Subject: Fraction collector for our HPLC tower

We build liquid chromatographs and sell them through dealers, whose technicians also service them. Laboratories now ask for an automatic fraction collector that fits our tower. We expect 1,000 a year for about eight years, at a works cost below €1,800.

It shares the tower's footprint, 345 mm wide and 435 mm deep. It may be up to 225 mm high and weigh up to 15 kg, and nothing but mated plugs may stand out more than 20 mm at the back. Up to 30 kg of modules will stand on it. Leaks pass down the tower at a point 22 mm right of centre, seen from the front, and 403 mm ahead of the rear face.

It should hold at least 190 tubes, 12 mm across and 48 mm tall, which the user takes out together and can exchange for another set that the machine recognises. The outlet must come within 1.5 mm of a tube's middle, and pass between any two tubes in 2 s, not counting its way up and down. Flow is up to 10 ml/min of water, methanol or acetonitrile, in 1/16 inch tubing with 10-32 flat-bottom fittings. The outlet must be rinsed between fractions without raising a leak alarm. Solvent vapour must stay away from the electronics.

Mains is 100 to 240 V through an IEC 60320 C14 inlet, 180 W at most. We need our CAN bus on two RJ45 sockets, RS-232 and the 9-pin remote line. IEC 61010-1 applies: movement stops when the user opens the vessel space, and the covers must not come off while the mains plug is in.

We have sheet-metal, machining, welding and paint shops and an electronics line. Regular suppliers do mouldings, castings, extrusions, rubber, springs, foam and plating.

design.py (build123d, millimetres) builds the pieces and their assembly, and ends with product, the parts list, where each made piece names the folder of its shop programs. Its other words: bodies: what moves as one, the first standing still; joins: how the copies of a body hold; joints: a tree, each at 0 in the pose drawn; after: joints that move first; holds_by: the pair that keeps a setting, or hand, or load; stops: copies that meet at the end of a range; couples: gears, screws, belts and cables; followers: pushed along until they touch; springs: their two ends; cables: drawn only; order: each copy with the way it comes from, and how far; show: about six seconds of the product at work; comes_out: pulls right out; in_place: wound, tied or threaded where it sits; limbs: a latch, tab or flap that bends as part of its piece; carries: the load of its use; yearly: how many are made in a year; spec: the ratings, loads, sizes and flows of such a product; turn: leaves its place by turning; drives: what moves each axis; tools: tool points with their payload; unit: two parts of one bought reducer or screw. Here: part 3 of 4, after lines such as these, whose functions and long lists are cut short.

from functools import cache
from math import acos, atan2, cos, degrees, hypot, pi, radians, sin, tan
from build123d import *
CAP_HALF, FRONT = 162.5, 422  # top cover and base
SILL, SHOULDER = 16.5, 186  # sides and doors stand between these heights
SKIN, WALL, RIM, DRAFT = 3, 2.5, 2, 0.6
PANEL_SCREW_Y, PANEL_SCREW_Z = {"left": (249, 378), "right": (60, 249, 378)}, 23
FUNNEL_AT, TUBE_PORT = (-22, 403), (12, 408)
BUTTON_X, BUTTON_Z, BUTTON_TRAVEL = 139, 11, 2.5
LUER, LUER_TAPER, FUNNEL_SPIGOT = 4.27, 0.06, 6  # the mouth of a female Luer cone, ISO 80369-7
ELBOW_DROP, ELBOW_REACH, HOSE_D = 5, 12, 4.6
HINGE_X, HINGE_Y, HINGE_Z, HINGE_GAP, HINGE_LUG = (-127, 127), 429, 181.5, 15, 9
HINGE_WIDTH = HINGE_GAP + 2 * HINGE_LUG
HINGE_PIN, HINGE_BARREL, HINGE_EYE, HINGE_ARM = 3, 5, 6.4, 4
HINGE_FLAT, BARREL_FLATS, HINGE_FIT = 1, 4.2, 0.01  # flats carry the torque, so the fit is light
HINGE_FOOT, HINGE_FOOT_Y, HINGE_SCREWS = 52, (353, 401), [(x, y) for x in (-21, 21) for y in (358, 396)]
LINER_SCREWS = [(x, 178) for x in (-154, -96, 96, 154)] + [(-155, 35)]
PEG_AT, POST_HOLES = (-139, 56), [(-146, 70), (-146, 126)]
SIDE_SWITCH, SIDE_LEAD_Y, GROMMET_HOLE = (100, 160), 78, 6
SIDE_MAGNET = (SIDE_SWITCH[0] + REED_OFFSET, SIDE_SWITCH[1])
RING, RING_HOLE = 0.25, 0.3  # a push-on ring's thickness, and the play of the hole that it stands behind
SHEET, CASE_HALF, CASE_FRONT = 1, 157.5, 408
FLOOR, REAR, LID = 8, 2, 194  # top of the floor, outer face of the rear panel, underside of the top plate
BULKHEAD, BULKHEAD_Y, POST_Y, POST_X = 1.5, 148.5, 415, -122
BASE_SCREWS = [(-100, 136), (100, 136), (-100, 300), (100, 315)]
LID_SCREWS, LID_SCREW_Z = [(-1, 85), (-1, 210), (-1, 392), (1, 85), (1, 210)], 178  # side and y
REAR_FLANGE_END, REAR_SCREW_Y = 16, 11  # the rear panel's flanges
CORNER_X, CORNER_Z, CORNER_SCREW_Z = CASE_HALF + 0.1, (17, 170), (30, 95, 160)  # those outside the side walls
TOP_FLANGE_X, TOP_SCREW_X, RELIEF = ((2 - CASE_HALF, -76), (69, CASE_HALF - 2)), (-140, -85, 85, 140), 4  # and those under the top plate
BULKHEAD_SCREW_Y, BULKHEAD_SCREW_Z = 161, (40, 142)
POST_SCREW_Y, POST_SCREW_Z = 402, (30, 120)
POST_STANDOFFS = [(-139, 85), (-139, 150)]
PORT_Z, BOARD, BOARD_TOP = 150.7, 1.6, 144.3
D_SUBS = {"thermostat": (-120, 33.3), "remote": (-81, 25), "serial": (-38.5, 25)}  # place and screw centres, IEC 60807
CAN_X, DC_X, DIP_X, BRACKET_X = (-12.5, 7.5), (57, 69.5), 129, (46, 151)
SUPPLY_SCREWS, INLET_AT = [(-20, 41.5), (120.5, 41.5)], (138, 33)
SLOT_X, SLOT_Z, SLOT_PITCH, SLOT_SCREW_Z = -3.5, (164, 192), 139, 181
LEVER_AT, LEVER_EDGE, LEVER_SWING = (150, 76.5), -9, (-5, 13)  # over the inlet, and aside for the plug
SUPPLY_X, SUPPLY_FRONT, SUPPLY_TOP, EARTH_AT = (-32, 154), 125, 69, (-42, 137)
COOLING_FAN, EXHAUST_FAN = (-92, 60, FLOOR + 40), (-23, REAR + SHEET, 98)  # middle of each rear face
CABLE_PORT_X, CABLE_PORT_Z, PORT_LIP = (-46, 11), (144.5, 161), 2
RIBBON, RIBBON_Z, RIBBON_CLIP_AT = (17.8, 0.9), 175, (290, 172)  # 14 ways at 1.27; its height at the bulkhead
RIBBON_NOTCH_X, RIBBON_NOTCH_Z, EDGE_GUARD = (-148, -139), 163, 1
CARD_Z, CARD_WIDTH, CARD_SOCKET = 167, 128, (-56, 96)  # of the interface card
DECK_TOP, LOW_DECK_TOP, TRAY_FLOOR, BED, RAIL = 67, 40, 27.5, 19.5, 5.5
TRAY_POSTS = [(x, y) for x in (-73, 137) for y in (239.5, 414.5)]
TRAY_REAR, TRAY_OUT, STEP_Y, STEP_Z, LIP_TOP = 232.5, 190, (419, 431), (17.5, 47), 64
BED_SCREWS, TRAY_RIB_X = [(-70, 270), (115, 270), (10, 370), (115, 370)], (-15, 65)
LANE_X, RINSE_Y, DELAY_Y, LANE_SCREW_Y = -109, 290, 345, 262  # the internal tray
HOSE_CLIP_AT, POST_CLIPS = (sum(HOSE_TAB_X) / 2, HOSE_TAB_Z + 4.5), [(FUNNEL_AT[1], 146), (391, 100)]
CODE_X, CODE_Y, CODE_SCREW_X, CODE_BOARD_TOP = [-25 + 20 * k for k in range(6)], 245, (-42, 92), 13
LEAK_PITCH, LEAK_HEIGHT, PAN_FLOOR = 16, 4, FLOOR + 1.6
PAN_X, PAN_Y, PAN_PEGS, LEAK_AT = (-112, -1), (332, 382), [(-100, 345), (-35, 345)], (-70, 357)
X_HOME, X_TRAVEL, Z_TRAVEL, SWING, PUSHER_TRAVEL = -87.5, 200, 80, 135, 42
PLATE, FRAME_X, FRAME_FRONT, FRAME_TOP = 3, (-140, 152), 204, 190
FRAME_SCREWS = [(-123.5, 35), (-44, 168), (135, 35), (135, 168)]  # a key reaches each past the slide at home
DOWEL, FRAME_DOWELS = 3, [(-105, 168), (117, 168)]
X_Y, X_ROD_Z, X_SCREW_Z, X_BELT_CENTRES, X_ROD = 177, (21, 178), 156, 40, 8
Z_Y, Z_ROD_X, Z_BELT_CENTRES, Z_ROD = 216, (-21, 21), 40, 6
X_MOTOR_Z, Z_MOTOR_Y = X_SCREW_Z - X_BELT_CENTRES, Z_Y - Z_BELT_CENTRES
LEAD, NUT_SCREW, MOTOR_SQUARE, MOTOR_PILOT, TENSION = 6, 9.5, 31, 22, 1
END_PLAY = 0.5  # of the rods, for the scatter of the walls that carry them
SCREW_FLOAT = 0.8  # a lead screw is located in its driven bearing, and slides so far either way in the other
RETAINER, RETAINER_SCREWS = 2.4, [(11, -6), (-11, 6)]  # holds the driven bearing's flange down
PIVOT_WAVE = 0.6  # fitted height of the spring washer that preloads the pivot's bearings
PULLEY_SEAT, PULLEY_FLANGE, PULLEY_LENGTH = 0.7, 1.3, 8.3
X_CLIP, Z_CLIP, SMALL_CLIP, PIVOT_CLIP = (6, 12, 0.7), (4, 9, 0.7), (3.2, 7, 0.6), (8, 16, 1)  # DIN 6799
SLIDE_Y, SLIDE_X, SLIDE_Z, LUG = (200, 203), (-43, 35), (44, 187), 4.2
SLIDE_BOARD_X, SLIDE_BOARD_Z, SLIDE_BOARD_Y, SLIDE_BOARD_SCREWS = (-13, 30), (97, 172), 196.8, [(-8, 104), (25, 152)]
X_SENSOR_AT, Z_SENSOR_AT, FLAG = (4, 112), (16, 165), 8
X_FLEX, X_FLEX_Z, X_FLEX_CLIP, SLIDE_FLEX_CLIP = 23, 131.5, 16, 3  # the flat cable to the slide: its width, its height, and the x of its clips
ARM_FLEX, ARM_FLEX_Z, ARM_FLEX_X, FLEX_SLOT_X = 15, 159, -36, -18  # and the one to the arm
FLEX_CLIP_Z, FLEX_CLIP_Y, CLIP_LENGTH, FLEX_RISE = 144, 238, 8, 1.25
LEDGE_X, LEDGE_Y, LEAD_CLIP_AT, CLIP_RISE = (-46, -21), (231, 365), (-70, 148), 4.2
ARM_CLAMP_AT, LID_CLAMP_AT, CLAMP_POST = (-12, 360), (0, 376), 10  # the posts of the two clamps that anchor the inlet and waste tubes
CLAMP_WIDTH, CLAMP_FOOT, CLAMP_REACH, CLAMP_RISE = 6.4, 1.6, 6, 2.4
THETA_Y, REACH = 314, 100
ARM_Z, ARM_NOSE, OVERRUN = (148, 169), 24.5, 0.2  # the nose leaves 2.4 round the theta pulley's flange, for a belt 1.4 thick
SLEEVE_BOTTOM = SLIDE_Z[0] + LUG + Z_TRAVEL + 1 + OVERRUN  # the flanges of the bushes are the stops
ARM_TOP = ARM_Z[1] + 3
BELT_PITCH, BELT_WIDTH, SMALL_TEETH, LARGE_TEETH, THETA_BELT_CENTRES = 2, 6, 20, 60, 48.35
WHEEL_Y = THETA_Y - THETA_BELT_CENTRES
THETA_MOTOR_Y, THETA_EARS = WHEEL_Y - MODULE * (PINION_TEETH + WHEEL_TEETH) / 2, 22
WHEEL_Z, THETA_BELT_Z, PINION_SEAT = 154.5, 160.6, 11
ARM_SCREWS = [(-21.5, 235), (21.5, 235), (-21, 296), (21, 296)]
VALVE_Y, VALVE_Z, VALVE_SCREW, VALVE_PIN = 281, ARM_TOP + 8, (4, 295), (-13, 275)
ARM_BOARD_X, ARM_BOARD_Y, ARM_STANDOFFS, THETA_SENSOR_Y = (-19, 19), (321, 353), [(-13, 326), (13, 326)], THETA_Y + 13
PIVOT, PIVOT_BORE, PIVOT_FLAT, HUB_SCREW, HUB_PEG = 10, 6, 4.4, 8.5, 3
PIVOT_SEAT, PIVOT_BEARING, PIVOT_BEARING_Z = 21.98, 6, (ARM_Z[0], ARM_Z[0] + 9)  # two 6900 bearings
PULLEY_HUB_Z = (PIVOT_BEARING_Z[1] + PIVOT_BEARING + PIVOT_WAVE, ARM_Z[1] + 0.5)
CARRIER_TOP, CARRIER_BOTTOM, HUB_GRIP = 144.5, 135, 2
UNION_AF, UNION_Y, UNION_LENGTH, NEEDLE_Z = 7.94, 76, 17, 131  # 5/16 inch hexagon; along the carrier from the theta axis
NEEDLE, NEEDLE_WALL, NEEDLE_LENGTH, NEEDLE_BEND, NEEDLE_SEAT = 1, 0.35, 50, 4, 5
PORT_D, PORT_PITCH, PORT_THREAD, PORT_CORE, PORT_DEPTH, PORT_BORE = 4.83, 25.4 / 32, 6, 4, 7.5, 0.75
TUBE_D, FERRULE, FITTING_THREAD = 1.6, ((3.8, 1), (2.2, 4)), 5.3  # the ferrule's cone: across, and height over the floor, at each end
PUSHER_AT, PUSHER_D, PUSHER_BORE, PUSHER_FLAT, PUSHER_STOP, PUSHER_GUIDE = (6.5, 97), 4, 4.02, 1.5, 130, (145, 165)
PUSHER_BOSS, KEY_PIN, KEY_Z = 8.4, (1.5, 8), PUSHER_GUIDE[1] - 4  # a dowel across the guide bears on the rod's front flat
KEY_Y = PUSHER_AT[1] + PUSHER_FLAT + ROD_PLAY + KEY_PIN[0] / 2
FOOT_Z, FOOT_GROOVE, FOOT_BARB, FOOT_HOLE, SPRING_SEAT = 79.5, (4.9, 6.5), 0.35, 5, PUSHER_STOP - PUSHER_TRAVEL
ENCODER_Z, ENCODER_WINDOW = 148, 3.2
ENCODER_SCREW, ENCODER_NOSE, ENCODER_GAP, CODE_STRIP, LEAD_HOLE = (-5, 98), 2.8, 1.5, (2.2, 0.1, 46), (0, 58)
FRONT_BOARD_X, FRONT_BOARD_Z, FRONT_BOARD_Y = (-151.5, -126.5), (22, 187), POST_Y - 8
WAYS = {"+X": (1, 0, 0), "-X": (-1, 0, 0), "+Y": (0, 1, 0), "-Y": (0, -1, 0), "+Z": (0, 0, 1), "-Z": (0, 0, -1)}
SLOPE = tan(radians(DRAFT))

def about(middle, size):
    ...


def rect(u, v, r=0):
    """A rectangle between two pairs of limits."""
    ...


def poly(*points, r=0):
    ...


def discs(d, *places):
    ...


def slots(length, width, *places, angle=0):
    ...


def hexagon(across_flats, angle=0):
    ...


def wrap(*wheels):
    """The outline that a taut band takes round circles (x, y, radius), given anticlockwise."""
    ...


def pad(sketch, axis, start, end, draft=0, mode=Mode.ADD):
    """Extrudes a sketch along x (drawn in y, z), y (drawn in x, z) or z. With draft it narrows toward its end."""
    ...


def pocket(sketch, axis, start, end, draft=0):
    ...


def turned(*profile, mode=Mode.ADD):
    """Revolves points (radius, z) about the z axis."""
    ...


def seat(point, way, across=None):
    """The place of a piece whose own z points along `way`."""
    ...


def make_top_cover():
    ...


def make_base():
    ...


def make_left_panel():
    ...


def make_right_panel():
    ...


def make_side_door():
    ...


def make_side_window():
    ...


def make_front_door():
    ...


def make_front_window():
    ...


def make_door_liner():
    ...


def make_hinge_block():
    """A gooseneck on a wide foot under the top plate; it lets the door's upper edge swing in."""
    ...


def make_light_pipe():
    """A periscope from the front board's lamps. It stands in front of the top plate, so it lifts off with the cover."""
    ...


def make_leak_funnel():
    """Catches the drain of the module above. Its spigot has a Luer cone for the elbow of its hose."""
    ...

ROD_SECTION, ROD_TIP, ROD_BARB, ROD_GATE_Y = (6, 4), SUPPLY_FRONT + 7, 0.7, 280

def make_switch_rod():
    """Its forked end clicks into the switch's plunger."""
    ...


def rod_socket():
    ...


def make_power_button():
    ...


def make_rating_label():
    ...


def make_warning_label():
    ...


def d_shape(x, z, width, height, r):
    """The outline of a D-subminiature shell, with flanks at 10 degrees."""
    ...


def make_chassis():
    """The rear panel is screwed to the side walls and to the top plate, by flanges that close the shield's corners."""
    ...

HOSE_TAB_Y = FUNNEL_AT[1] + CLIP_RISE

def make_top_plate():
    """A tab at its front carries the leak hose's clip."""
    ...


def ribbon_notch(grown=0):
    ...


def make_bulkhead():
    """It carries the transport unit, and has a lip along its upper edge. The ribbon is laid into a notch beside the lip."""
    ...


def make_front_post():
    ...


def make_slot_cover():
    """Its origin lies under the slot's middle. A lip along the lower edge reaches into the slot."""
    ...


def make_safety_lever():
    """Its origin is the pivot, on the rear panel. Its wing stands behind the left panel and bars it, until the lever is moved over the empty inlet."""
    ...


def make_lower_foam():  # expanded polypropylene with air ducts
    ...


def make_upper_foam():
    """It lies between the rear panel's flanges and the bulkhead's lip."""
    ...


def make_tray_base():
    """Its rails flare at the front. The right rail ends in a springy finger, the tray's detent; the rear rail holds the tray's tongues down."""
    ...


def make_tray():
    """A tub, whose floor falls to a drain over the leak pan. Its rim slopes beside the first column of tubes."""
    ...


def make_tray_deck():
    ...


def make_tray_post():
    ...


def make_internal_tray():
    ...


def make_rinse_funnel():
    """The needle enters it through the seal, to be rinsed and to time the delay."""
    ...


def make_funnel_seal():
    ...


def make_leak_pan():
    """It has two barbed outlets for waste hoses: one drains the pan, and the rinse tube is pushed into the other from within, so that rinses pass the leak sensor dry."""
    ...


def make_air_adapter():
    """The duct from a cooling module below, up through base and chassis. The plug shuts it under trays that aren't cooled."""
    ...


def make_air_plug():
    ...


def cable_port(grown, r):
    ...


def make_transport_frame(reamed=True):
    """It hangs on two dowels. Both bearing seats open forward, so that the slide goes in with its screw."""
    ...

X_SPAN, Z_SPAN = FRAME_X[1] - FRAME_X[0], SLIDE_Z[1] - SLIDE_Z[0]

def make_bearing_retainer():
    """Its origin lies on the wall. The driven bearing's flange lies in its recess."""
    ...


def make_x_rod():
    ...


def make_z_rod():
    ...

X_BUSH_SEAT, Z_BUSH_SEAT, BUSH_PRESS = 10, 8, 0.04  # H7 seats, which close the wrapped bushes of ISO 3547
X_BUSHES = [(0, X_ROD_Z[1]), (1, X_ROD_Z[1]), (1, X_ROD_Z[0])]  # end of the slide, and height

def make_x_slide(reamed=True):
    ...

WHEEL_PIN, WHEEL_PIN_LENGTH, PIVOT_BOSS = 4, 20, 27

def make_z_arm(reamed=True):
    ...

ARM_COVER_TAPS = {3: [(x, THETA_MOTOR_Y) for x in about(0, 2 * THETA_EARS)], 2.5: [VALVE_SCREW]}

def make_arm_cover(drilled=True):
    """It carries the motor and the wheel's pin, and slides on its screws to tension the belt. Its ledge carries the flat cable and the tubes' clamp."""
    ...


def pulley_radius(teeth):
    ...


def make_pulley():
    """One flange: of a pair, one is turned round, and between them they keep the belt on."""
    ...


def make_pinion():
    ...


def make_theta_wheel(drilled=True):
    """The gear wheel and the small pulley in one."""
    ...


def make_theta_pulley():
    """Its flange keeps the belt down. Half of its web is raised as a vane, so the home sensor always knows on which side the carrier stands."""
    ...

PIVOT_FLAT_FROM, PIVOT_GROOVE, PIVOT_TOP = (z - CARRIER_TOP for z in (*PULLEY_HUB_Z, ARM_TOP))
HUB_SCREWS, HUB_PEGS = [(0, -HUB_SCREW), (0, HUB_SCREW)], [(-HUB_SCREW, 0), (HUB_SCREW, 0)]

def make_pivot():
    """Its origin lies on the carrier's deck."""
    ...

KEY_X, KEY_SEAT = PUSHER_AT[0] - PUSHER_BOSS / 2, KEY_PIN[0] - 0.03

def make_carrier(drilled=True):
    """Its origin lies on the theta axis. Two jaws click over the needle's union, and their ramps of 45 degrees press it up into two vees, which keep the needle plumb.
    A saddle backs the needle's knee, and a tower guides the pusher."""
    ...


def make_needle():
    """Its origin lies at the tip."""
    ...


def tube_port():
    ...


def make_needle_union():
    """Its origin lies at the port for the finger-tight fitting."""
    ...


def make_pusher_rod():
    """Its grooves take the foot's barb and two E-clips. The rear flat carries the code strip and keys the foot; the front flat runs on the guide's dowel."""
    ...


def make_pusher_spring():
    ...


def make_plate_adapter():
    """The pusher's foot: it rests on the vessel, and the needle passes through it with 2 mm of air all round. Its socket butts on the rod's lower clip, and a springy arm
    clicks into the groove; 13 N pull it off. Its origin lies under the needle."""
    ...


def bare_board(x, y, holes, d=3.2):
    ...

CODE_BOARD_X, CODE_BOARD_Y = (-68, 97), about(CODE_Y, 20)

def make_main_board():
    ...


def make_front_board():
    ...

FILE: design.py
def make_slide_board():
    return bare_board(SLIDE_BOARD_X, SLIDE_BOARD_Z, SLIDE_BOARD_SCREWS, 2.4)


def make_arm_board():
    return bare_board(ARM_BOARD_X, ARM_BOARD_Y, ARM_STANDOFFS)


def make_code_board():
    return bare_board(CODE_BOARD_X, CODE_BOARD_Y, [(x, CODE_Y) for x in CODE_SCREW_X], 2.4)


# ================================================================ bought parts
def cross_recess(top, size):
    pocket(rect(about(0, size), about(0, size / 4)) + rect(about(0, size / 4), about(0, size)), "z", top - size / 2.4, top)


@cache
def make_pan_screw(length, d=3, head=5.6, height=2.4):
    """ISO 7045."""
    r, rim = d / 2, head / 2
    with BuildPart() as screw:
        turned((0, -length), (0.77 * r, -length), (r, 0.12 * d - length), (r, 0), (rim, 0), (rim, 0.45 * height), (0.86 * rim, 0.8 * height), (0.58 * rim, height), (0, height))
        cross_recess(height, d)
    return screw.part


def make_combination_screw(length, washer=(9, 0.8)):
    """An M4 pan screw with a captive washer, ISO 10644; its origin lies under the washer."""
    with BuildPart() as screw:
        add(Location((0, 0, washer[1])) * make_pan_screw(length, 4, 8, 3.1))
        pad(discs(washer[0]), "z", 0, washer[1])
    return screw.part


@cache
def make_tapping_screw(length, d=2.2, head=4.2, height=1.83):
    with BuildPart() as screw:
        turned((0, -length), (0.1 * d, -length), (d / 2, 0.8 * d - length), (d / 2, 0), (head / 2, 0), (head / 2, 0.58 * height), (head / 3, height), (0, height))
        cross_recess(height, d)
    return screw.part


def make_socket_screw(d, length, head, crown, height, key):
    with BuildPart() as screw:
        turned((0, -length), (d / 2 - 0.3, -length), (d / 2, 0.3 - length), (d / 2, 0), (head / 2, 0), (head / 2, 0.4), (crown / 2, height), (0, height))
        pocket(hexagon(key), "z", height - 1.1, height)
    return screw.part


def make_e_clip(groove, outside, thickness):
    with BuildPart() as clip:
        pad(discs(outside) - discs(groove) - rect((0, outside), about(0, 0.88 * groove)), "z", 0, thickness)
    return clip.part


def make_pin(d, length, edge=0.3):
    with BuildPart() as pin:
        pad(discs(d), "z", 0, length)
        chamfer(pin.edges().filter_by(GeomType.CIRCLE), edge)
    return pin.part


def make_ring(bore, outside, width, flange=0):
    """A sleeve from z = 0 up; a flange of 1 lies under it."""
    with BuildPart() as ring:
        pad(discs(outside), "z", 0, width)
        if flange:
            pad(discs(flange), "z", -1, 0)
        pocket(discs(bore), "z", -1, width)
    return ring.part


def make_hinge_pin():
    """Its origin lies at the end in the barrel."""
    with BuildPart() as pin:
        add(make_pin(HINGE_PIN, HINGE_WIDTH))
        pocket(rect((HINGE_FLAT, 2), (-2, 2)), "z", HINGE_LUG, HINGE_WIDTH)
    return pin.part


def make_hinge_barrel():
    with BuildPart() as barrel:
        add(make_pin(HINGE_BARREL, HINGE_LUG))
        pocket(discs(HINGE_PIN - 0.02) + (discs(2 * HINGE_BARREL) - rect(about(0, 12), about(0, BARREL_FLATS))), "z", 0, HINGE_LUG)
    return barrel.part


def make_flanged_bearing():
    """The outer ring of an F625, with its shields."""
    with BuildPart() as ring:
        add(make_ring(9.1, 16, 4, 18))
        for z in ((-1, -0.7), (3.7, 4)):
            pocket(discs(13), "z", *z)
    return ring.part


def make_push_ring(d):
    """A self-locking ring, whose teeth bite into a plain shaft."""
    with BuildPart() as ring:
        pad(discs(d + 5) - discs(d) - [slots(d + 2.4, 0.6, (0, 0), angle=angle) for angle in (30, 90, 150)], "z", 0, RING)
    return ring.part


def make_grommet(panel):
    neck = GROMMET_HOLE / 2
    with BuildPart() as grommet:
        turned((1.8, -1.5), (3.5, -1.5), (4.2, 0), (neck, 0), (neck, panel), (4.5, panel), (4.5, panel + 1.5), (1.8, panel + 1.5))
    return grommet.part


def make_port_grommet():
    back = BULKHEAD_Y + BULKHEAD
    with BuildPart() as grommet:
        pad(cable_port(0, 4), "y", back, back + PLATE)
        for face, out in ((back, -1.5), (back + PLATE, 1.5)):
            pad(cable_port(PORT_LIP, 4 + PORT_LIP), "y", face, face + out)
        pocket(cable_port(-1.5, 2.5), "y", back - 1.5, back + PLATE + 1.5)
    return grommet.part


def make_edge_guard():
    """A self-gripping channel: its lips stand 0.2 closer than the sheet is thick."""
    front, back = about(BULKHEAD_Y + BULKHEAD / 2, BULKHEAD - 0.2)
    with BuildPart() as guard:
        pad(ribbon_notch(), "y", front, back)
        for face, out in ((front, -EDGE_GUARD), (back, EDGE_GUARD)):
            pad(ribbon_notch(EDGE_GUARD), "y", face, face + out)
        pocket(ribbon_notch(-EDGE_GUARD), "y", front - EDGE_GUARD, back + EDGE_GUARD)
    return guard.part


def make_flat_clip(width, thickness=0.3):
    """The cable runs along y."""
    with BuildPart() as clip:
        pad(rect(about(0, width + 3), (0, 2.5), 0.5) - rect((-width / 2 - 0.3, width), about(FLEX_RISE, thickness + 0.1)), "y", *about(0, CLIP_LENGTH))
    return clip.part


def make_cable_clip():
    """The leads run along y."""
    with BuildPart() as clip:
        ring = discs(7.6, (0, CLIP_RISE)) + rect(about(0, 8), (0, 1.2)) - discs(5.6, (0, CLIP_RISE)) - rect((0, 4), about(CLIP_RISE, 1.2))
        pad(ring, "y", *about(0, CLIP_LENGTH))
    return clip.part


def make_tube_clamp():
    """A P-clip with a rubber lining, which its screw closes on two tubes. They run along x; its origin lies at the screw."""
    with BuildPart() as clamp:
        band = discs(2 * CLAMP_RISE, (CLAMP_REACH, CLAMP_RISE)) + rect((-CLAMP_WIDTH / 2, CLAMP_REACH), (0, CLAMP_FOOT))
        pad(band - slots(2 * TUBE_D, TUBE_D, (CLAMP_REACH, CLAMP_RISE), angle=90), "x", *about(0, CLAMP_WIDTH))
        pocket(discs(3.2), "z", 0, CLAMP_FOOT)
    return clamp.part


def make_hose_elbow():
    """A male Luer cone, and a barb for hose of 3 inside along -x. Its origin lies at the mouth of the cone that takes it."""
    seated, depth, body = (LUER + 0.03) / 2, 5, 2.8
    with BuildPart() as elbow:
        turned((0, -ELBOW_DROP - 2.4), (body, -ELBOW_DROP - 2.4), (body, -2), (seated + LUER_TAPER, -2), (seated - depth * LUER_TAPER / 2, depth), (0, depth))
        pad(discs(3.2, (0, -ELBOW_DROP)), "x", 0, 4 - ELBOW_REACH)
        pad(discs(4, (0, -ELBOW_DROP)), "x", 4 - ELBOW_REACH, -ELBOW_REACH, 7)
        pocket(discs(2.6), "z", -ELBOW_DROP - 1.4, depth)
        pocket(discs(2.3, (0, -ELBOW_DROP)), "x", 0, -ELBOW_REACH)
    return elbow.part


def make_nut(d, across_flats, height):
    with BuildPart() as nut:
        pad(hexagon(across_flats) - discs(d), "z", 0, height)
    return nut.part


def make_ring_terminal():
    with BuildPart() as terminal:
        pad(discs(8) + rect((0, 9), about(0, 3.4)) - discs(4.3), "z", 0, 0.8)
        pad(discs(3.6, (0, 1.8)), "x", 7, 14)
    return terminal.part


def make_rivet(grip):
    with BuildPart() as rivet:
        turned((0, 0.3), (0.9, 0.3), (0.9, 1.65), (1.2, 1.55), (2.2, 0.8), (2.6, 0), (1.5, 0), (1.5, -grip), (2.6, -grip), (2.2, -grip - 0.8), (1.2, -grip - 1.55), (0, -grip - 1.8))
    return rivet.part


def make_hex_stud(across_flats, height, stud, socket):
    """A jack screw or spacer: a hexagon with an M3 stud under it."""
    with BuildPart() as post:
        pad(hexagon(across_flats), "z", 0, height)
        pad(discs(3), "z", -stud, 0)
        if socket:
            pocket(discs(2.6), "z", height - socket, height)
    return post.part


@cache
def lead_groove():
    """One turn of the screws' thread; its three starts are drawn as one"""
    section = Plane.XZ * poly((3, -0.9), (4.3, -1.3), (4.3, 1.3), (3, 0.9)).face()
    return Solid.sweep(section, Wire(Edge.make_helix(LEAD, LEAD, 4)), is_frenet=True)


def make_lead_screw(span):
    """A rolled screw with finished journals. Its origin lies at the outer face of the driven end's bearing; the far bearing slides on its journal."""
    end, groove, shoulder = -span - SCREW_FLOAT, SMALL_CLIP[0] / 2, 5 + SCREW_FLOAT - span
    with BuildPart() as screw:
        turned((0, 11), (2.2, 11), (2.5, 10.7), (2.5, 0.65), (groove, 0.65), (groove, 0), (2.5, 0), (2.5, -5), (3.4, -5), (4, -6), (4, shoulder + 1), (3.4, shoulder),
               (2.49, shoulder), (2.49, end), (groove, end), (groove, end - 0.65), (2.49, end - 0.65), (2.49, end - 1.7), (2.2, end - 2), (0, end - 2))
        pocket(rect((2, 3), (-3, 3)), "z", 0, 11)
        add([Pos(0, 0, -9 - LEAD * (k + 1)) * lead_groove() for k in range(int((span - 18) / LEAD))], mode=Mode.SUBTRACT)
    return screw.part


def make_lead_nut():
    with BuildPart() as nut:
        turned((4.05, 0), (6.5, 0), (6.5, 7), (5.5, 7), (5.5, 12), (6.3, 12), (6.3, 15), (4.05, 15))
        pad(slots(25, 14, (0, 0)) - discs(8.1) - discs(2.7, (-NUT_SCREW, 0), (NUT_SCREW, 0)), "z", -3, 0)
    return nut.part


MOTOR_LENGTH, ROUND_MOTOR_LENGTH = 34, 12.5
MOTOR_HOLES = [(x, y) for x in about(0, MOTOR_SQUARE) for y in about(0, MOTOR_SQUARE)]  # NEMA 17


def make_stator():
    with BuildPart() as stator:
        for z0, z1, corner in ((0, -8, 3), (-8, 9 - MOTOR_LENGTH, 5), (9 - MOTOR_LENGTH, -MOTOR_LENGTH, 3)):
            pad(rect(about(0, 42), about(0, 42), corner), "z", z0, z1)
        pad(discs(MOTOR_PILOT), "z", 0, 2)
        pocket(discs(5.1), "z", -MOTOR_LENGTH, 2)
        pocket(discs(22.6), "z", 5 - MOTOR_LENGTH, -5)
        pocket(discs(3, *MOTOR_HOLES), "z", -5, 0)
    return stator.part


def make_round_stator():
    with BuildPart() as stator:
        pad(discs(36), "z", -ROUND_MOTOR_LENGTH, 0)
        pad(slots(2 * THETA_EARS + 7, 7, (0, 0), angle=90) - discs(3.3, (0, -THETA_EARS), (0, THETA_EARS)), "z", -2, 0)
        pad(discs(16), "z", 0, 1.5)
        pocket(discs(5.1), "z", -ROUND_MOTOR_LENGTH, 2)
        pocket(discs(18.6), "z", 3 - ROUND_MOTOR_LENGTH, -3)
    return stator.part


def make_rotor(length, core, cap, shaft, tail, shoulder):
    with BuildPart() as rotor:
        turned((0, shaft), (2.2, shaft), (2.5, shaft - 0.3), (2.5, -cap - 0.05), (core / 2, -cap - 0.05), (core / 2, cap + 0.05 - length), (2.5, cap + 0.05 - length),
               (2.5, -length - tail), (0, -length - tail))
        pocket(rect((2, 3), (-3, 3)), "z", shoulder, shaft)
    return rotor.part


def make_encoder(length, d, height):
    with BuildPart() as encoder:
        pad(discs(d), "z", -length, -length - height)
        fillet(encoder.faces().sort_by(Axis.Z)[0].edges(), 1)
        pocket(discs(5.4), "z", -length, 1.5 - length - height)
    return encoder.part


def make_belt(driven_teeth, centres):
    """Drawn without its teeth, from the driving pulley at the origin along +x"""
    band = lambda by: wrap((0, 0, pulley_radius(SMALL_TEETH) + by), (centres, 0, pulley_radius(driven_teeth) + by))
    with BuildPart() as belt:
        pad(band(0.75) - band(0), "z", 0, BELT_WIDTH)
    return belt.part


VALVE_PORTS = [((-20, VALVE_Y - 5, VALVE_Z - 1), "-X"), ((-20, VALVE_Y + 5, VALVE_Z - 1), "-X"), ((-13, VALVE_Y + 10, VALVE_Z + 4.5), "+Y")]


def make_valve():
    with BuildPart() as valve:
        pad(rect((-20, -6), about(VALVE_Y, 20), 1.5), "z", ARM_TOP, ARM_TOP + 17)
        pad(discs(15.6, (VALVE_Y, VALVE_Z)), "x", -6, 22)
        pad(rect((-6, 10), (VALVE_Y - 4, VALVE_SCREW[1] + 3.5), 2) - discs(2.7, VALVE_SCREW), "z", ARM_TOP, ARM_TOP + 2)
        pad(discs(2, VALVE_PIN), "z", ARM_TOP, ARM_TOP - 2)
        add([seat(at, way) * tube_port() for at, way in VALVE_PORTS], mode=Mode.SUBTRACT)
    return valve.part


def make_ferrule():
    """Its origin lies at the port's mouth."""
    with BuildPart() as ferrule:
        turned((TUBE_D / 2, -PORT_DEPTH), (FERRULE[0][0] / 2, -PORT_DEPTH), *[(d / 2, z - PORT_DEPTH) for d, z in FERRULE], (TUBE_D / 2, FERRULE[1][1] - PORT_DEPTH))
    return ferrule.part


def make_fitting():
    """The nut; its hollow cone closes the ferrule."""
    with BuildPart() as fitting:
        turned((0.85, -FITTING_THREAD), (PORT_D / 2 - 0.3, -FITTING_THREAD), (PORT_D / 2, 0.3 - FITTING_THREAD), (PORT_D / 2, 2), (3.5, 2.5), (3.5, 9), (0.85, 9))
        add(make_ferrule(), mode=Mode.SUBTRACT)
        with BuildSketch() as flutes:
            with PolarLocations(3.7, 10):
                Circle(0.6)
        pocket(flutes.sketch, "z", 2, 9)
    return fitting.part


def make_pusher_encoder():
    """Its nose lies in the window of the pusher's guide, and looks at the code strip."""
    x, y = PUSHER_AT
    with BuildPart() as module:
        pad(rect((-8, 10), (87, y - 4.4), 0.5), "z", CARRIER_TOP, ENCODER_Z + 2)
        pad(discs(ENCODER_NOSE, (x, ENCODER_Z)), "y", 88, y - PUSHER_FLAT - CODE_STRIP[1] - ENCODER_GAP)
        pad(slots(12, 5.5, (ENCODER_SCREW[0], ENCODER_SCREW[1] - 3), angle=90) - discs(2.4, ENCODER_SCREW), "z", CARRIER_TOP, CARRIER_TOP + 1.5)
    return module.part


def make_code_strip():
    width, thickness, length = CODE_STRIP
    with BuildPart() as strip:
        pad(rect(about(0, width), (-thickness, 0)), "z", -length, 0)
    return strip.part


def make_fan(size, depth, hub, pitch):
    with BuildPart() as fan:
        holes = [(x, y) for x in about(0, pitch) for y in about(0, pitch)]
        pad(rect(about(0, size), about(0, size), 4) - discs(size - 3) - discs(4.3, *holes), "z", 0, depth)
        pad(discs(hub), "z", 0, depth - 1)
        pad(rect(about(0, size - 2), about(0, 2.5)) + rect(about(0, 2.5), about(0, size - 2)), "z", 0, 2)
        blade = Pos(size / 4 - 1.5, 0, depth / 2 + 1) * Rot(50, 0, 0) * Solid.make_box(size / 2 - 5, depth - 2, 0.8, Plane((2.5 - size / 4, 1 - depth / 2, -0.4)))
        add([Rot(0, 0, 360 * k / 7) * blade for k in range(7)])
    return fan.part


def make_supply():
    with BuildPart() as supply:
        pad(rect(SUPPLY_X, (FLOOR + 2, SUPPLY_TOP), 1.5), "y", REAR + SHEET, SUPPLY_FRONT)
        for x in (SUPPLY_X[0] + 8, BUTTON_X):
            pad(rect(about(x, 14), (FLOOR, FLOOR + 2)), "y", 8, SUPPLY_FRONT)
        pocket(rect(about(INLET_AT[0], 23), about(INLET_AT[1], 30.5)), "y", 0, 24)
        pocket(rect(about(INLET_AT[0], 23), (INLET_AT[1] + 15, 67)), "y", 0, 7)
        pocket(discs(4, *SUPPLY_SCREWS), "y", 0, 11)
        pocket(rect(about(BUTTON_X, 9.2), about(BUTTON_Z, 5.4)), "y", SUPPLY_FRONT - 2, SUPPLY_FRONT)
        pocket(rect(about(BUTTON_X, 12.2), about(BUTTON_Z, 5.4)), "y", SUPPLY_FRONT - 12 - BUTTON_TRAVEL, SUPPLY_FRONT - 2)
        pocket(slots(30, 3, *[(x, z) for x in (-10, 26, 62) for z in range(20, 62, 7)]), "y", SUPPLY_FRONT - 4, SUPPLY_FRONT)
        pocket(slots(30, 3, *[(y, z) for y in (24, 104) for z in range(20, 62, 7)]), "x", SUPPLY_X[0], SUPPLY_X[0] + 4)
    return supply.part


def make_switch_plunger():
    with BuildPart() as plunger:
        pad(rect(about(0, 12), (SUPPLY_FRONT - 12, SUPPLY_FRONT - 2)) + rect(about(0, 9), (SUPPLY_FRONT - 2, SUPPLY_FRONT + 14)), "z", *about(BUTTON_Z, 5.2))
        pocket(rod_socket(), "y", ROD_TIP, SUPPLY_FRONT + 14)
        pocket(rect((ROD_TIP, ROD_TIP + 3), about(BUTTON_Z, ROD_SECTION[1] + 0.25)), "x", -5, 5)
    return plunger.part


def make_inlet():
    """IEC 60320 C14, upright."""
    with BuildPart() as inlet:
        pad(rect(about(0, 23), about(0, 30.5)), "y", REAR + SHEET, 24)
        pocket(poly((8.3, -12.3), (8.3, 12.3), (-3.5, 12.3), (-8.3, 7.5), (-8.3, -7.5), (-3.5, -12.3), r=1), "y", 0, 20)
        for x, z in ((2, -7), (2, 7), (-2, 0)):
            pad(rect(about(x, 4), about(z, 2)), "y", 6, 20)
    return inlet.part


def make_d_sub(pitch, rows, step, male):
    """A right-angle D-subminiature connector; its origin lies on the inside of the rear panel."""
    contacts = [(step * (k - (count - 1) / 2) + shift, z) for count, z, shift in rows for k in range(count)]
    with BuildPart() as plug:
        pad(rect(about(0, pitch + 6), (BOARD_TOP - PORT_Z, 6.2), 0.8), "y", 0, 2.5)
        pad(rect(about(0, pitch + 5), (BOARD_TOP - PORT_Z, 4)), "y", 2.5, 12.5)
        pad(d_shape(0, 0, pitch - 6.4, 9.2, 2.4) if male else d_shape(0, 0, pitch - 7.6, 8, 2.2), "y", -6.5, 0)
        pocket(discs(3, (-pitch / 2, 0), (pitch / 2, 0)), "y", 0, 7)
        if male:
            pocket(d_shape(0, 0, pitch - 7.4, 8.3, 2) - discs(1, *contacts), "y", -6.5, -0.5)
        else:
            pocket(d_shape(0, 0, pitch - 8.4, 7.2, 1.9), "y", -6.5, -5.7)
            pocket(discs(1.2, *contacts), "y", -6.5, -2)
        for x in about(0, 5.5):  # dimples that earth the mating shell
            if male:
                pocket(slots(2.6, 1.6, (x, -3.5), angle=90), "z", 4.6, 4.3)
            else:
                pad(slots(3, 1.2, (x, -2.7), angle=90), "z", 4, 4.4, 30)
    return plug.part


def make_modular_jack():
    """RJ45, latch down; it stands on z = 0."""
    with BuildPart() as jack:
        pad(rect(about(0, 16.2), (0, 13.6)), "y", -1.5, 0.5)
        pad(rect(about(0, 16.2), (0, 13.6)), "y", 0.5, 20)
        pocket(rect(about(0, 11.9), (4, 11)) + rect(about(0, 6.4), (2.4, 4)) + rect(about(0, 4.1), (1, 2.4)), "y", -1.5, 13)
    return jack.part


def make_dc_jack():
    with BuildPart() as jack:
        pad(rect(about(0, 9.2), (0, 11)), "y", -1.5, 13)
        pocket(discs(6.3, (0, 6.3)) - discs(2, (0, 6.3)), "y", -1.5, 9)
    return jack.part


def make_dip_switch():
    with BuildPart() as switch:
        pad(rect(about(0, 22.5), (0, 10)), "y", 1.8, 9)
        for k in range(8):
            pad(rect(about(2.54 * (k - 3.5), 1.4), (6.5, 8)), "y", 0.3, 1.8)
    return switch.part


def make_card_socket():
    height = CARD_Z - BOARD_TOP
    with BuildPart() as socket:
        pad(rect(about(0, 13), about(0, 5)), "z", 0, height + 2.5)
        pad(rect(about(0, 13), about(height, 5)) - discs(1, *[(2.54 * k, z) for k in range(-2, 3) for z in about(height, 2.54)]), "y", -2.5, -8.5)
    return socket.part


def make_board_bracket():
    with BuildPart() as bracket:
        pad(rect(about(0, 8), (0, 10.5)) - discs(4, (0, PORT_Z - BOARD_TOP)), "y", 0, 6)
    return bracket.part


def make_block(x, y, z):
    with BuildPart() as block:
        pad(rect(about(0, x), about(0, y), 1), "z", 0, z)
    return block.part


def make_leak_sensor():
    with BuildPart() as sensor:
        pad(slots(24, 8, (0, 0)) - discs(3 + RING_HOLE, *[(x, 0) for x in about(0, LEAK_PITCH)]), "z", 0, LEAK_HEIGHT)
        pad(discs(3.5, (0, 6)) + rect(about(0, 1.5), (3, 6)), "z", 0, 3)
    return sensor.part


def make_delay_sensor():
    with BuildPart() as sensor:
        pad(rect(about(0, 18), about(0, 36), 1.5), "z", 0, 16)
        pad(slots(14, 7, (0, 18.5), angle=90) - discs(2.4, (0, 22)), "z", 0, 2)
        pad(discs(8), "z", 0, -RIM)
    return sensor.part


# ================================================================ assembly
X_BEARINGS, Z_BEARINGS = (span + 2 for span in (X_SPAN, Z_SPAN))  # over both flanges
SLIDE = Location((X_HOME, 0, 0))
CARRIER = Location((X_HOME, THETA_Y, 0))
PUSHER = CARRIER * Location((*PUSHER_AT, 0))
X_DRIVE = seat((FRAME_X[0] - 1, X_Y, X_SCREW_Z), "-X", "+Y")
X_MOTOR = seat((FRAME_X[0] + PLATE, X_Y, X_MOTOR_Z), "-X", "+Y")
Z_DRIVE = SLIDE * seat((0, Z_Y, SLIDE_Z[0] - 1), "-Z", "+X")
Z_MOTOR = SLIDE * seat((0, Z_MOTOR_Y, SLIDE_Z[0] + PLATE), "-Z", "+X")

THETA_MOTOR = SLIDE * seat((0, THETA_MOTOR_Y, ARM_TOP), "-Z", "+Y")
X_NUT = SLIDE * seat((SLIDE_X[0], X_Y, X_SCREW_Z), "+X", "+Y")
Z_NUT = SLIDE * seat((0, Z_Y, ARM_Z[0]), "+Z", "+X")
up = lambda z: Location((0, 0, z))
turned_round = lambda z: Location((0, 0, z), (180, 0, 0))
sideways = lambda side: "+X" if side > 0 else "-X"

if __name__ == "__main__":
    m3x4, m3x5, m3x6, m3x8 = (make_pan_screw(length) for length in (4, 5, 6, 8))
    m4x8, cap_m25, flange_screw = make_combination_screw(8), make_socket_screw(2.5, 5, 4.5, 4.4, 2.5, 2), make_socket_screw(3, 4, 5.7, 3, 1.65, 2)
    cap5, cap6 = (make_socket_screw(3, length, 5.5, 5.4, 3, 2.5) for length in (5, 6))
    ring3, ring5, ring8, hinge_barrel = make_push_ring(3), make_push_ring(5), make_push_ring(8), make_hinge_barrel()
    short_tapper, long_tapper, stout_tapper = make_tapping_screw(6.5), make_tapping_screw(9.5), make_tapping_screw(9.5, 2.9, 5.5, 2.4)
    hinge_block, deck, post, pulley, fitting = make_hinge_block(), make_tray_deck(), make_tray_post(), make_pulley(), make_fitting()
    x_rod, z_rod, nut, stator, encoder = make_x_rod(), make_z_rod(), make_lead_nut(), make_stator(), make_encoder(MOTOR_LENGTH, 30, 12)
    belt_plane = 1 + PULLEY_SEAT + PULLEY_FLANGE + 0.5  # from the wall that carries the driven bearing
    far_flange = 1 + PULLEY_SEAT + PULLEY_FLANGE + PULLEY_LENGTH
    rotor, magnet, hinge_pin = make_rotor(MOTOR_LENGTH, 22, 5, 17, 8, PLATE + far_flange - PULLEY_LENGTH), make_pin(6, 3, 0.15), make_hinge_pin()
    x_clip, z_clip, small_clip = make_e_clip(*X_CLIP), make_e_clip(*Z_CLIP), make_e_clip(*SMALL_CLIP)
    wide_clip, narrow_clip, cable_clip, dowel, retainer = make_flat_clip(X_FLEX), make_flat_clip(ARM_FLEX), make_cable_clip(), make_pin(DOWEL, 2 * PLATE), make_bearing_retainer()
    clamp_post, tube_clamp = make_ring(3, 4.2, CLAMP_POST), make_tube_clamp()
    clamp_posts = [SLIDE * Location((*ARM_CLAMP_AT, ARM_Z[1])), seat((*LID_CLAMP_AT, LID + SHEET), "-Z", "-X")]
    x_bush, z_bush = make_ring(X_ROD + 0.02, X_BUSH_SEAT + BUSH_PRESS, 4.5, 15), make_ring(Z_ROD + 0.02, Z_BUSH_SEAT + BUSH_PRESS, 7, 12)
    screw_outer, screw_inner, pivot_outer, pivot_inner = make_flanged_bearing(), make_ring(5, 8.5, 5), make_ring(14.3, 22, PIVOT_BEARING), make_ring(PIVOT, 13.8, PIVOT_BEARING)
    jack_screw, modular_jack, dc_jack, bracket = make_hex_stud(4.75, 5, 6, 4), make_modular_jack(), make_dc_jack(), make_board_bracket()
    post_standoff, arm_standoff, deck_screw = make_ring(3, 4.2, 8), make_ring(3, 4.2, 6), make_socket_screw(3, 6, 5.7, 3, 1.65, 2)
    hinge_ends = [seat((x + side * HINGE_WIDTH / 2, HINGE_Y, HINGE_Z), sideways(-side), "-Z") for x, side in zip(HINGE_X, (-1, 1))]
    screw_ends = [(X_DRIVE, X_BEARINGS), (Z_DRIVE, Z_BEARINGS)]
    ferrule, ports = make_ferrule(), [SLIDE * seat(at, way) for at, way in VALVE_PORTS] + [CARRIER * seat((0, UNION_Y, NEEDLE_Z), "-Y")]
    on_screws, on_motors = [place * up(PULLEY_SEAT) for place in (X_DRIVE, Z_DRIVE)], [place * up(PLATE + far_flange) for place in (X_MOTOR, Z_MOTOR)]
    inside, web = REAR + SHEET, BULKHEAD_Y + BULKHEAD + PLATE
    assembly = Compound(children=[
        Location() * make_top_cover(),  # Top cover-1
        Location() * make_base(),  # Base-1
        Location() * make_left_panel(),  # Left panel-1
        Location() * make_right_panel(),  # Right panel-1
        Location() * make_side_door(),  # Side door-1
        Location() * make_side_window(),  # Side window-1
        Location() * make_front_door(),  # Front door-1
        Location() * make_front_window(),  # Front window-1
        Location() * make_door_liner(),  # Door liner-1
        *[Location((x, 0, 0)) * hinge_block for x in HINGE_X],  # Hinge block
        *[place * hinge_pin for place in hinge_ends],  # Hinge pin
        *[place * hinge_barrel for place in hinge_ends],  # Hinge barrel
        *[seat((x + across, y, LID - HINGE_ARM + (abs(across) - 2.75) * SLOPE), "-Z") * cap6 for x in HINGE_X for across, y in HINGE_SCREWS],  # Hinge screw
        *[seat((x, FRONT, z), "-Y") * long_tapper for x, z in LINER_SCREWS],  # Liner screw
        seat((PEG_AT[0], 409, PEG_AT[1]), "+Y") * magnet,  # Door magnet-1
        seat((164, *SIDE_MAGNET), "+X") * magnet,  # Door magnet-2
        seat((CASE_HALF, *SIDE_SWITCH), "+X", "+Y") * make_block(16, 8, 4),  # Side door switch-1
        Location() * make_light_pipe(),  # Light pipe-1
        Location((*FUNNEL_AT, SHOULDER + RIM)) * make_leak_funnel(),  # Leak funnel-1
        seat((*FUNNEL_AT, SHOULDER), "-Z") * ring8,  # Funnel ring-1
        Location((*FUNNEL_AT, SHOULDER + RIM - FUNNEL_SPIGOT)) * make_hose_elbow(),  # Hose elbow-1
        Location((*TUBE_PORT, SHOULDER)) * make_grommet(RIM),  # Tube grommet-1
        seat((CASE_HALF - SHEET, SIDE_LEAD_Y, SIDE_SWITCH[1]), "+X") * make_grommet(SHEET),  # Lead grommet-1
        *[seat((side * (CASE_HALF + 2), y, PANEL_SCREW_Z), sideways(side)) * m3x5 for side, hand in ((1, "left"), (-1, "right")) for y in PANEL_SCREW_Y[hand]],  # Panel screw
        *[Location((x, y, FLOOR)) * short_tapper for x, y in BASE_SCREWS],  # Base screw
        Location() * make_chassis(),  # Chassis-1
        Location() * make_top_plate(),  # Top plate-1
        Location() * make_bulkhead(),  # Bulkhead-1
        Location() * make_front_post(),  # Front post-1
        *[seat((side * (CASE_HALF + SHEET), y, LID_SCREW_Z), sideways(side)) * m3x4 for side, y in LID_SCREWS],  # Top plate screw
        *[seat((side * (CORNER_X + SHEET), REAR_SCREW_Y, z), sideways(side)) * flange_screw for side in (-1, 1) for z in CORNER_SCREW_Z],  # Corner screw
        *[Location((x, REAR_SCREW_Y, LID + SHEET)) * flange_screw for x in TOP_SCREW_X],  # Top flange screw
        Location() * make_edge_guard(),  # Edge guard-1
        seat((SHEET - CASE_HALF, *RIBBON_CLIP_AT), "+X", "+Z") * make_flat_clip(*RIBBON),  # Ribbon clip-1
        *[seat((side * CASE_HALF, BULKHEAD_SCREW_Y, z), sideways(side)) * m3x4 for side in (-1, 1) for z in BULKHEAD_SCREW_Z],  # Bulkhead screw
        *[seat((-CASE_HALF, POST_SCREW_Y, z), "-X") * m3x4 for z in POST_SCREW_Z],  # Post screw
        Location((SLOT_X, 0, 0)) * make_slot_cover(),  # Slot cover-1
        *[seat((x, REAR + SHEET, SLOT_SCREW_Z), "+Y") * m3x4 for x in about(SLOT_X, SLOT_PITCH)],  # Slot cover screw
        Location((LEVER_AT[0], REAR, LEVER_AT[1])) * make_safety_lever(),  # Safety lever-1
        seat((LEVER_AT[0], REAR - SHEET, LEVER_AT[1]), "-Y") * make_rivet(2 * SHEET),  # Lever rivet-1
        seat((57, REAR, 41), "-Y", "+X") * make_rating_label(),  # Rating label-1
        seat((-124, REAR, 182.5), "-Y", "+X") * make_warning_label(),  # Warning label-1
        Location() * make_supply(),  # Power supply-1
        Location((INLET_AT[0], 0, INLET_AT[1])) * make_inlet(),  # Mains inlet-1
        Location((BUTTON_X, 0, 0)) * make_switch_plunger(),  # Switch plunger-1
        Location((BUTTON_X, 0, 0)) * make_switch_rod(),  # Switch rod-1
        Location((BUTTON_X, 0, 0)) * make_power_button(),  # Power button-1
        *[seat((x, REAR, z), "-Y") * m4x8 for x, z in SUPPLY_SCREWS],  # Supply screw
        Location((*EARTH_AT, FLOOR - SHEET)) * make_pin(4, 8, 0.1),  # Earth stud-1
        Location((*EARTH_AT, FLOOR)) * make_ring_terminal(),  # Earth terminal-1
        Location((*EARTH_AT, FLOOR + 0.8)) * make_ring(4.3, 8, 0.8),  # Earth washer-1
        Location((*EARTH_AT, FLOOR + 1.6)) * make_nut(4, 7, 3.2),  # Earth nut-1
        Location() * make_lower_foam(),  # Lower foam-1
        Location() * make_upper_foam(),  # Upper foam-1
        seat(COOLING_FAN, "+Y", "+X") * make_fan(80, 25, 34, 71.5),  # Cooling fan-1
        seat(EXHAUST_FAN, "+Y", "+X") * make_fan(50, 15, 24, 40),  # Exhaust fan-1
        up(BOARD_TOP - BOARD) * make_main_board(),  # Main board-1
        Location((D_SUBS["thermostat"][0], inside, PORT_Z)) * make_d_sub(33.3, [(9, 2, 0.5), (9, 0, -0.6), (8, -2, -0.6)], 2.29, False),  # Thermostat socket-1
        Location((D_SUBS["remote"][0], inside, PORT_Z)) * make_d_sub(25, [(5, 1.42, 0), (4, -1.42, 0)], 2.77, False),  # Remote socket-1
        Location((D_SUBS["serial"][0], inside, PORT_Z)) * make_d_sub(25, [(5, 1.42, 0), (4, -1.42, 0)], 2.77, True),  # Serial plug-1
        *[seat((x, REAR, PORT_Z), "-Y") * jack_screw for name in ("thermostat", "remote") for x in about(*D_SUBS[name])],  # Brass jack screw
        *[seat((x, REAR, PORT_Z), "-Y") * jack_screw for x in about(*D_SUBS["serial"])],  # Steel jack screw
        *[Location((x, inside, BOARD_TOP)) * modular_jack for x in CAN_X],  # CAN jack
        *[Location((x, inside, BOARD_TOP)) * dc_jack for x in DC_X],  # DC outlet
        Location((DIP_X, inside, BOARD_TOP)) * make_dip_switch(),  # Setup switch-1
        Location((*CARD_SOCKET, BOARD_TOP)) * make_card_socket(),  # Card socket-1
        *[Location((x, inside, BOARD_TOP)) * bracket for x in BRACKET_X],  # Board bracket
        *[seat((x, REAR, PORT_Z), "-Y") * m4x8 for x in BRACKET_X],  # Bracket screw
        seat((0, FRONT_BOARD_Y, 0), "-Y", "+X") * make_front_board(),  # Front board-1
        *[seat((x, POST_Y, z), "-Y") * post_standoff for x, z in POST_STANDOFFS],  # Post standoff
        *[seat((x, FRONT_BOARD_Y - BOARD, z), "-Y") * m3x6 for x, z in POST_STANDOFFS],  # Front board screw
        Location() * make_tray_base(),  # Tray base-1
        *[Location((x, y, FLOOR + 2)) * m3x5 for x, y in BED_SCREWS],  # Tray base screw
        up(CODE_BOARD_TOP - BOARD) * make_code_board(),  # Tray code board-1
        *[seat((x, CODE_Y, CODE_BOARD_TOP - BOARD), "-Z") * short_tapper for x in CODE_SCREW_X],  # Code board screw
        Location() * make_air_adapter(),  # Air channel adapter-1
        Location() * make_air_plug(),  # Air channel plug-1
        Location() * make_leak_pan(),  # Leak pan-1
        Location((*LEAK_AT, PAN_FLOOR)) * make_leak_sensor(),  # Leak sensor-1
        *[Location((x, LEAK_AT[1], PAN_FLOOR + LEAK_HEIGHT)) * ring3 for x in about(LEAK_AT[0], LEAK_PITCH)],  # Sensor ring
        Location() * make_internal_tray(),  # Internal tray-1
        Location((LANE_X, LANE_SCREW_Y, BED + 2)) * long_tapper,  # Internal tray screw-1
        Location((LANE_X, RINSE_Y, STEP_Z[1])) * make_rinse_funnel(),  # Rinse funnel-1
        seat((LANE_X, RINSE_Y, STEP_Z[1] - RIM), "-Z") * ring8,  # Funnel ring-2
        Location((LANE_X, RINSE_Y, STEP_Z[1] + 18)) * make_funnel_seal(),  # Funnel seal-1
        Location((LANE_X, DELAY_Y, STEP_Z[1])) * make_delay_sensor(),  # Delay sensor-1
        Location((LANE_X, DELAY_Y + 22, STEP_Z[1] + 2)) * long_tapper,  # Delay sensor screw-1
        Location() * make_tray(),  # Tray-1
        *[up(z) * deck for z in (LOW_DECK_TOP, DECK_TOP)],  # Tray deck
        *[Location((x, y, LOW_DECK_TOP)) * post for x, y in TRAY_POSTS],  # Tray post
        *[seat((x, y, LOW_DECK_TOP - SHEET - 2), "-Z") * m3x8 for x, y in TRAY_POSTS],  # Tray screw
        *[Location((x, y, DECK_TOP)) * deck_screw for x, y in TRAY_POSTS],  # Deck screw
        Location() * make_transport_frame(),  # Transport frame-1
        *[seat((x, web, z), "+Y") * cap6 for x, z in FRAME_SCREWS],  # Frame screw
        *[seat((x, web, z), "-Y") * dowel for x, z in FRAME_DOWELS],  # Frame dowel
        Location() * make_port_grommet(),  # Port grommet-1
        seat((X_FLEX_CLIP, web, X_FLEX_Z), "+Y", "+Z") * wide_clip,  # Wide cable clip-1
        SLIDE * seat((SLIDE_FLEX_CLIP, SLIDE_BOARD_Y - BOARD, X_FLEX_Z), "-Y", "+Z") * wide_clip,  # Wide cable clip-2
        SLIDE * seat((ARM_FLEX_X, SLIDE_Y[1], FLEX_CLIP_Z), "+Y", "-X") * narrow_clip,  # Narrow cable clip-1
        SLIDE * seat((ARM_FLEX_X, FLEX_CLIP_Y, ARM_TOP), "+Z", "-X") * narrow_clip,  # Narrow cable clip-2
        seat((LEAD_CLIP_AT[0], web, LEAD_CLIP_AT[1]), "+Y", "+Z") * cable_clip,  # Cable clip-1
        seat((HOSE_CLIP_AT[0], HOSE_TAB_Y, HOSE_CLIP_AT[1]), "-Y", "+Z") * cable_clip,  # Cable clip-2
        seat((POST_X, *POST_CLIPS[0]), "+X", "-Y") * cable_clip,  # Cable clip-3
        seat((POST_X, *POST_CLIPS[1]), "+X", "+Y") * cable_clip,  # Cable clip-4
        *[place * clamp_post for place in clamp_posts],  # Clamp standoff
        *[place * up(CLAMP_POST) * tube_clamp for place in clamp_posts],  # Tube clamp
        *[place * up(CLAMP_POST + CLAMP_FOOT) * m3x6 for place in clamp_posts],  # Clamp screw
        seat((X_HOME + X_SENSOR_AT[0], web, X_SENSOR_AT[1]), "+Y") * make_hex_stud(FLAG, 35, 3, 0),  # X home flag-1
        *[seat((FRAME_X[0] - END_PLAY / 2, X_Y, z), "+X") * x_rod for z in X_ROD_Z],  # X rod
        *[seat((x, X_Y, z), way, "-Y") * x_clip for z in X_ROD_Z for x, way in zip(about(sum(FRAME_X) / 2, X_SPAN + END_PLAY), ("-X", "+X"))],  # X rod clip
        X_DRIVE * make_lead_screw(X_BEARINGS),  # X screw-1
        X_NUT * nut,  # X nut-1
        Z_DRIVE * make_lead_screw(Z_BEARINGS),  # Z screw-1
        Z_NUT * nut,  # Z nut-1
        *[place * Location((x, 0, -3), (180, 0, 0)) * long_tapper for place in (X_NUT, Z_NUT) for x in (-NUT_SCREW, NUT_SCREW)],  # Nut screw
        *[place * end * screw_outer for place, span in screw_ends for end in (turned_round(-1), up(1 - span))],  # Screw bearing outer
        *[place * up(z) * screw_inner for place, span in screw_ends for z in (-5, -span)],  # Screw bearing inner
        *[place * up(-1) * retainer for place in (X_DRIVE, Z_DRIVE)],  # Bearing retainer
        *[X_DRIVE * Location((*at, RETAINER - 1)) * cap_m25 for at in RETAINER_SCREWS],  # X retainer screw
        *[Z_DRIVE * Location((*at, RETAINER - 1)) * short_tapper for at in RETAINER_SCREWS],  # Z retainer screw
        *[place * end * Rot(0, 0, 180) * small_clip for place, span in screw_ends for end in (up(0), turned_round(-span - SCREW_FLOAT))],  # Screw clip
        *[place * stator for place in (X_MOTOR, Z_MOTOR)],  # Stepper stator
        *[place * rotor for place in (X_MOTOR, Z_MOTOR)],  # Stepper rotor
        *[place * encoder for place in (X_MOTOR, Z_MOTOR)],  # Stepper encoder
        *[X_MOTOR * Location((x, y, PLATE)) * cap6 for x, y in MOTOR_HOLES],  # X motor screw
        *[Z_MOTOR * Location((x, y, PLATE)) * cap6 for x, y in MOTOR_HOLES],  # Z motor screw
        *[place * pulley for screw, motor in zip(on_screws, on_motors) for place in (screw, motor * turned_round(0))],  # Pulley
        *[place * ring5 for screw, motor in zip(on_screws, on_motors) for place in (screw * up(PULLEY_LENGTH), motor)],  # Pulley ring
        seat((FRAME_X[0] - belt_plane, X_Y, X_MOTOR_Z), "-X", "+Z") * make_belt(SMALL_TEETH, X_BELT_CENTRES),  # X belt-1
        SLIDE * seat((0, Z_MOTOR_Y, SLIDE_Z[0] - belt_plane), "-Z", "+Y") * make_belt(SMALL_TEETH, Z_BELT_CENTRES),  # Z belt-1
        SLIDE * make_x_slide(),  # X slide-1
        *[SLIDE * seat((SLIDE_X[k], X_Y, z), ("+X", "-X")[k]) * x_bush for k, z in X_BUSHES],  # X bush
        *[SLIDE * Location((x, Z_Y, SLIDE_Z[0] - END_PLAY / 2)) * z_rod for x in Z_ROD_X],  # Z rod
        *[SLIDE * seat((x, Z_Y, z), way, "-Y") * z_clip for x in Z_ROD_X for z, way in zip(about(sum(SLIDE_Z) / 2, Z_SPAN + END_PLAY), ("-Z", "+Z"))],  # Z rod clip
        SLIDE * seat((0, SLIDE_BOARD_Y, 0), "-Y", "+X") * make_slide_board(),  # Slide board-1
        *[SLIDE * seat((x, SLIDE_BOARD_Y - BOARD, z), "-Y") * short_tapper for x, z in SLIDE_BOARD_SCREWS],  # Slide board screw
        SLIDE * make_z_arm(),  # Z arm-1
        *[SLIDE * seat((x, Z_Y, z), way) * z_bush for x in Z_ROD_X for z, way in ((SLEEVE_BOTTOM, "+Z"), (ARM_Z[1], "-Z"))],  # Z bush
        SLIDE * make_arm_cover(),  # Arm cover-1
        *[SLIDE * Location((x, y, ARM_TOP)) * stout_tapper for x, y in ARM_SCREWS],  # Arm cover screw
        THETA_MOTOR * make_round_stator(),  # Theta stator-1
        THETA_MOTOR * make_rotor(ROUND_MOTOR_LENGTH, 18, 3, 18, 3, PINION_SEAT),  # Theta rotor-1
        THETA_MOTOR * make_encoder(ROUND_MOTOR_LENGTH, 28, 5),  # Theta encoder-1
        *[SLIDE * Location((x, y, ARM_TOP + 2)) * cap5 for x, y in ARM_COVER_TAPS[3]],  # Theta motor screw
        THETA_MOTOR * up(PINION_SEAT) * make_pinion(),  # Pinion-1
        SLIDE * seat((0, WHEEL_Y, ARM_TOP), "-Z") * make_pin(WHEEL_PIN, WHEEL_PIN_LENGTH, 0.4),  # Wheel pin-1
        SLIDE * Location((0, WHEEL_Y, WHEEL_Z)) * make_theta_wheel(),  # Theta wheel-1
        SLIDE * seat((0, WHEEL_Y, THETA_BELT_Z), "+Z", "+Y") * make_belt(LARGE_TEETH, THETA_BELT_CENTRES),  # Theta belt-1
        *[CARRIER * up(z) * pivot_outer for z in PIVOT_BEARING_Z],  # Pivot bearing outer
        *[CARRIER * up(z) * pivot_inner for z in PIVOT_BEARING_Z],  # Pivot bearing inner
        CARRIER * up(CARRIER_TOP) * make_pivot(),  # Pivot-1
        CARRIER * up(PULLEY_HUB_Z[0] - PIVOT_WAVE) * make_ring(PIVOT + 0.2, 13.8, PIVOT_WAVE),  # Pivot washer-1
        CARRIER * make_theta_pulley(),  # Theta pulley-1
        CARRIER * up(CARRIER_TOP + PIVOT_GROOVE) * make_e_clip(*PIVOT_CLIP),  # Pivot clip-1
        SLIDE * make_valve(),  # Diverter valve-1
        SLIDE * Location((*VALVE_SCREW, ARM_TOP + 2)) * cap_m25,  # Valve screw-1
        *[place * fitting for place in ports],  # Fitting
        *[place * ferrule for place in ports],  # Ferrule
        *[SLIDE * Location((x, y, ARM_Z[1])) * arm_standoff for x, y in ARM_STANDOFFS],  # Arm standoff
        SLIDE * up(ARM_Z[1] + 6) * make_arm_board(),  # Arm board-1
        *[SLIDE * Location((x, y, ARM_Z[1] + 6 + BOARD)) * m3x6 for x, y in ARM_STANDOFFS],  # Arm board screw
        CARRIER * make_carrier(),  # Carrier-1
        *[CARRIER * seat((*at, CARRIER_TOP - HUB_GRIP), "-Z") * cap5 for at in HUB_SCREWS],  # Carrier screw

        CARRIER * seat((0, UNION_Y, NEEDLE_Z), "-Y", "+Z") * make_needle_union(),  # Needle union-1
        CARRIER * Location((0, REACH, NEEDLE_Z - NEEDLE_LENGTH)) * make_needle(),  # Needle-1
        CARRIER * make_pusher_encoder(),  # Pusher encoder-1
        CARRIER * Location((*ENCODER_SCREW, CARRIER_TOP + 1.5)) * short_tapper,  # Encoder screw-1
        CARRIER * seat((KEY_X, KEY_Y, KEY_Z), "+X") * make_pin(*KEY_PIN, 0.15),  # Pusher key-1
        PUSHER * up(FOOT_Z) * make_pusher_rod(),  # Pusher rod-1
        PUSHER * up(SPRING_SEAT) * make_pusher_spring(),  # Pusher spring-1
        PUSHER * Location((0, -PUSHER_FLAT, ENCODER_Z + 2)) * make_code_strip(),  # Code strip-1
        *[PUSHER * seat((0, 0, z), "+Z", "-Y") * small_clip for z in (PUSHER_GUIDE[1], SPRING_SEAT - SMALL_CLIP[2])],  # Pusher clip
        CARRIER * Location((0, REACH, FOOT_Z)) * make_plate_adapter(),  # Well plate adapter-1
    ])


# ================================================================ product
def made(material, finish, *names, **more):
    return {name: {"folder": name.lower().replace(" ", "_"), "material": material, "finish": finish, **more} for name in names}


def bought(what, *names, **more):
    return {name: {"bought": what, **more} for name in names}


def copies(name, *numbers):
    """copies("Pin", 3) is Pin-1 to Pin-3; copies("Pin", 2, 3) is Pin-2 and Pin-3."""
    first, last = (1, *numbers)[-2:]
    return [f"{name}-{k}" for k in range(first, last + 1)]


def each(*names):
    return [name if name[-1].isdigit() else f"{name}-1" for name in names]


def join(how, holder, *others):
    return [[*each(other, holder), how] for other in others]


def put(way, travel, *names):
    return {"put": [name if name[0] == "@" else each(name)[0] for name in names], **({"from": WAYS[way], "travel": travel} if way else {})}


def first(*names):
    return put(None, 0, *names)


def group(name, *steps):
    return {"group": name, "steps": list(steps)}


def thread(d, pitch, start, end, male=False):
    return {"male": male, "d": d, "pitch": pitch, "from": start, "to": end}


def on_slide(x, y, z):
    return [X_HOME + x, y, z]


def on_carrier(x, y, z):
    return [X_HOME + x, THETA_Y + y, z]
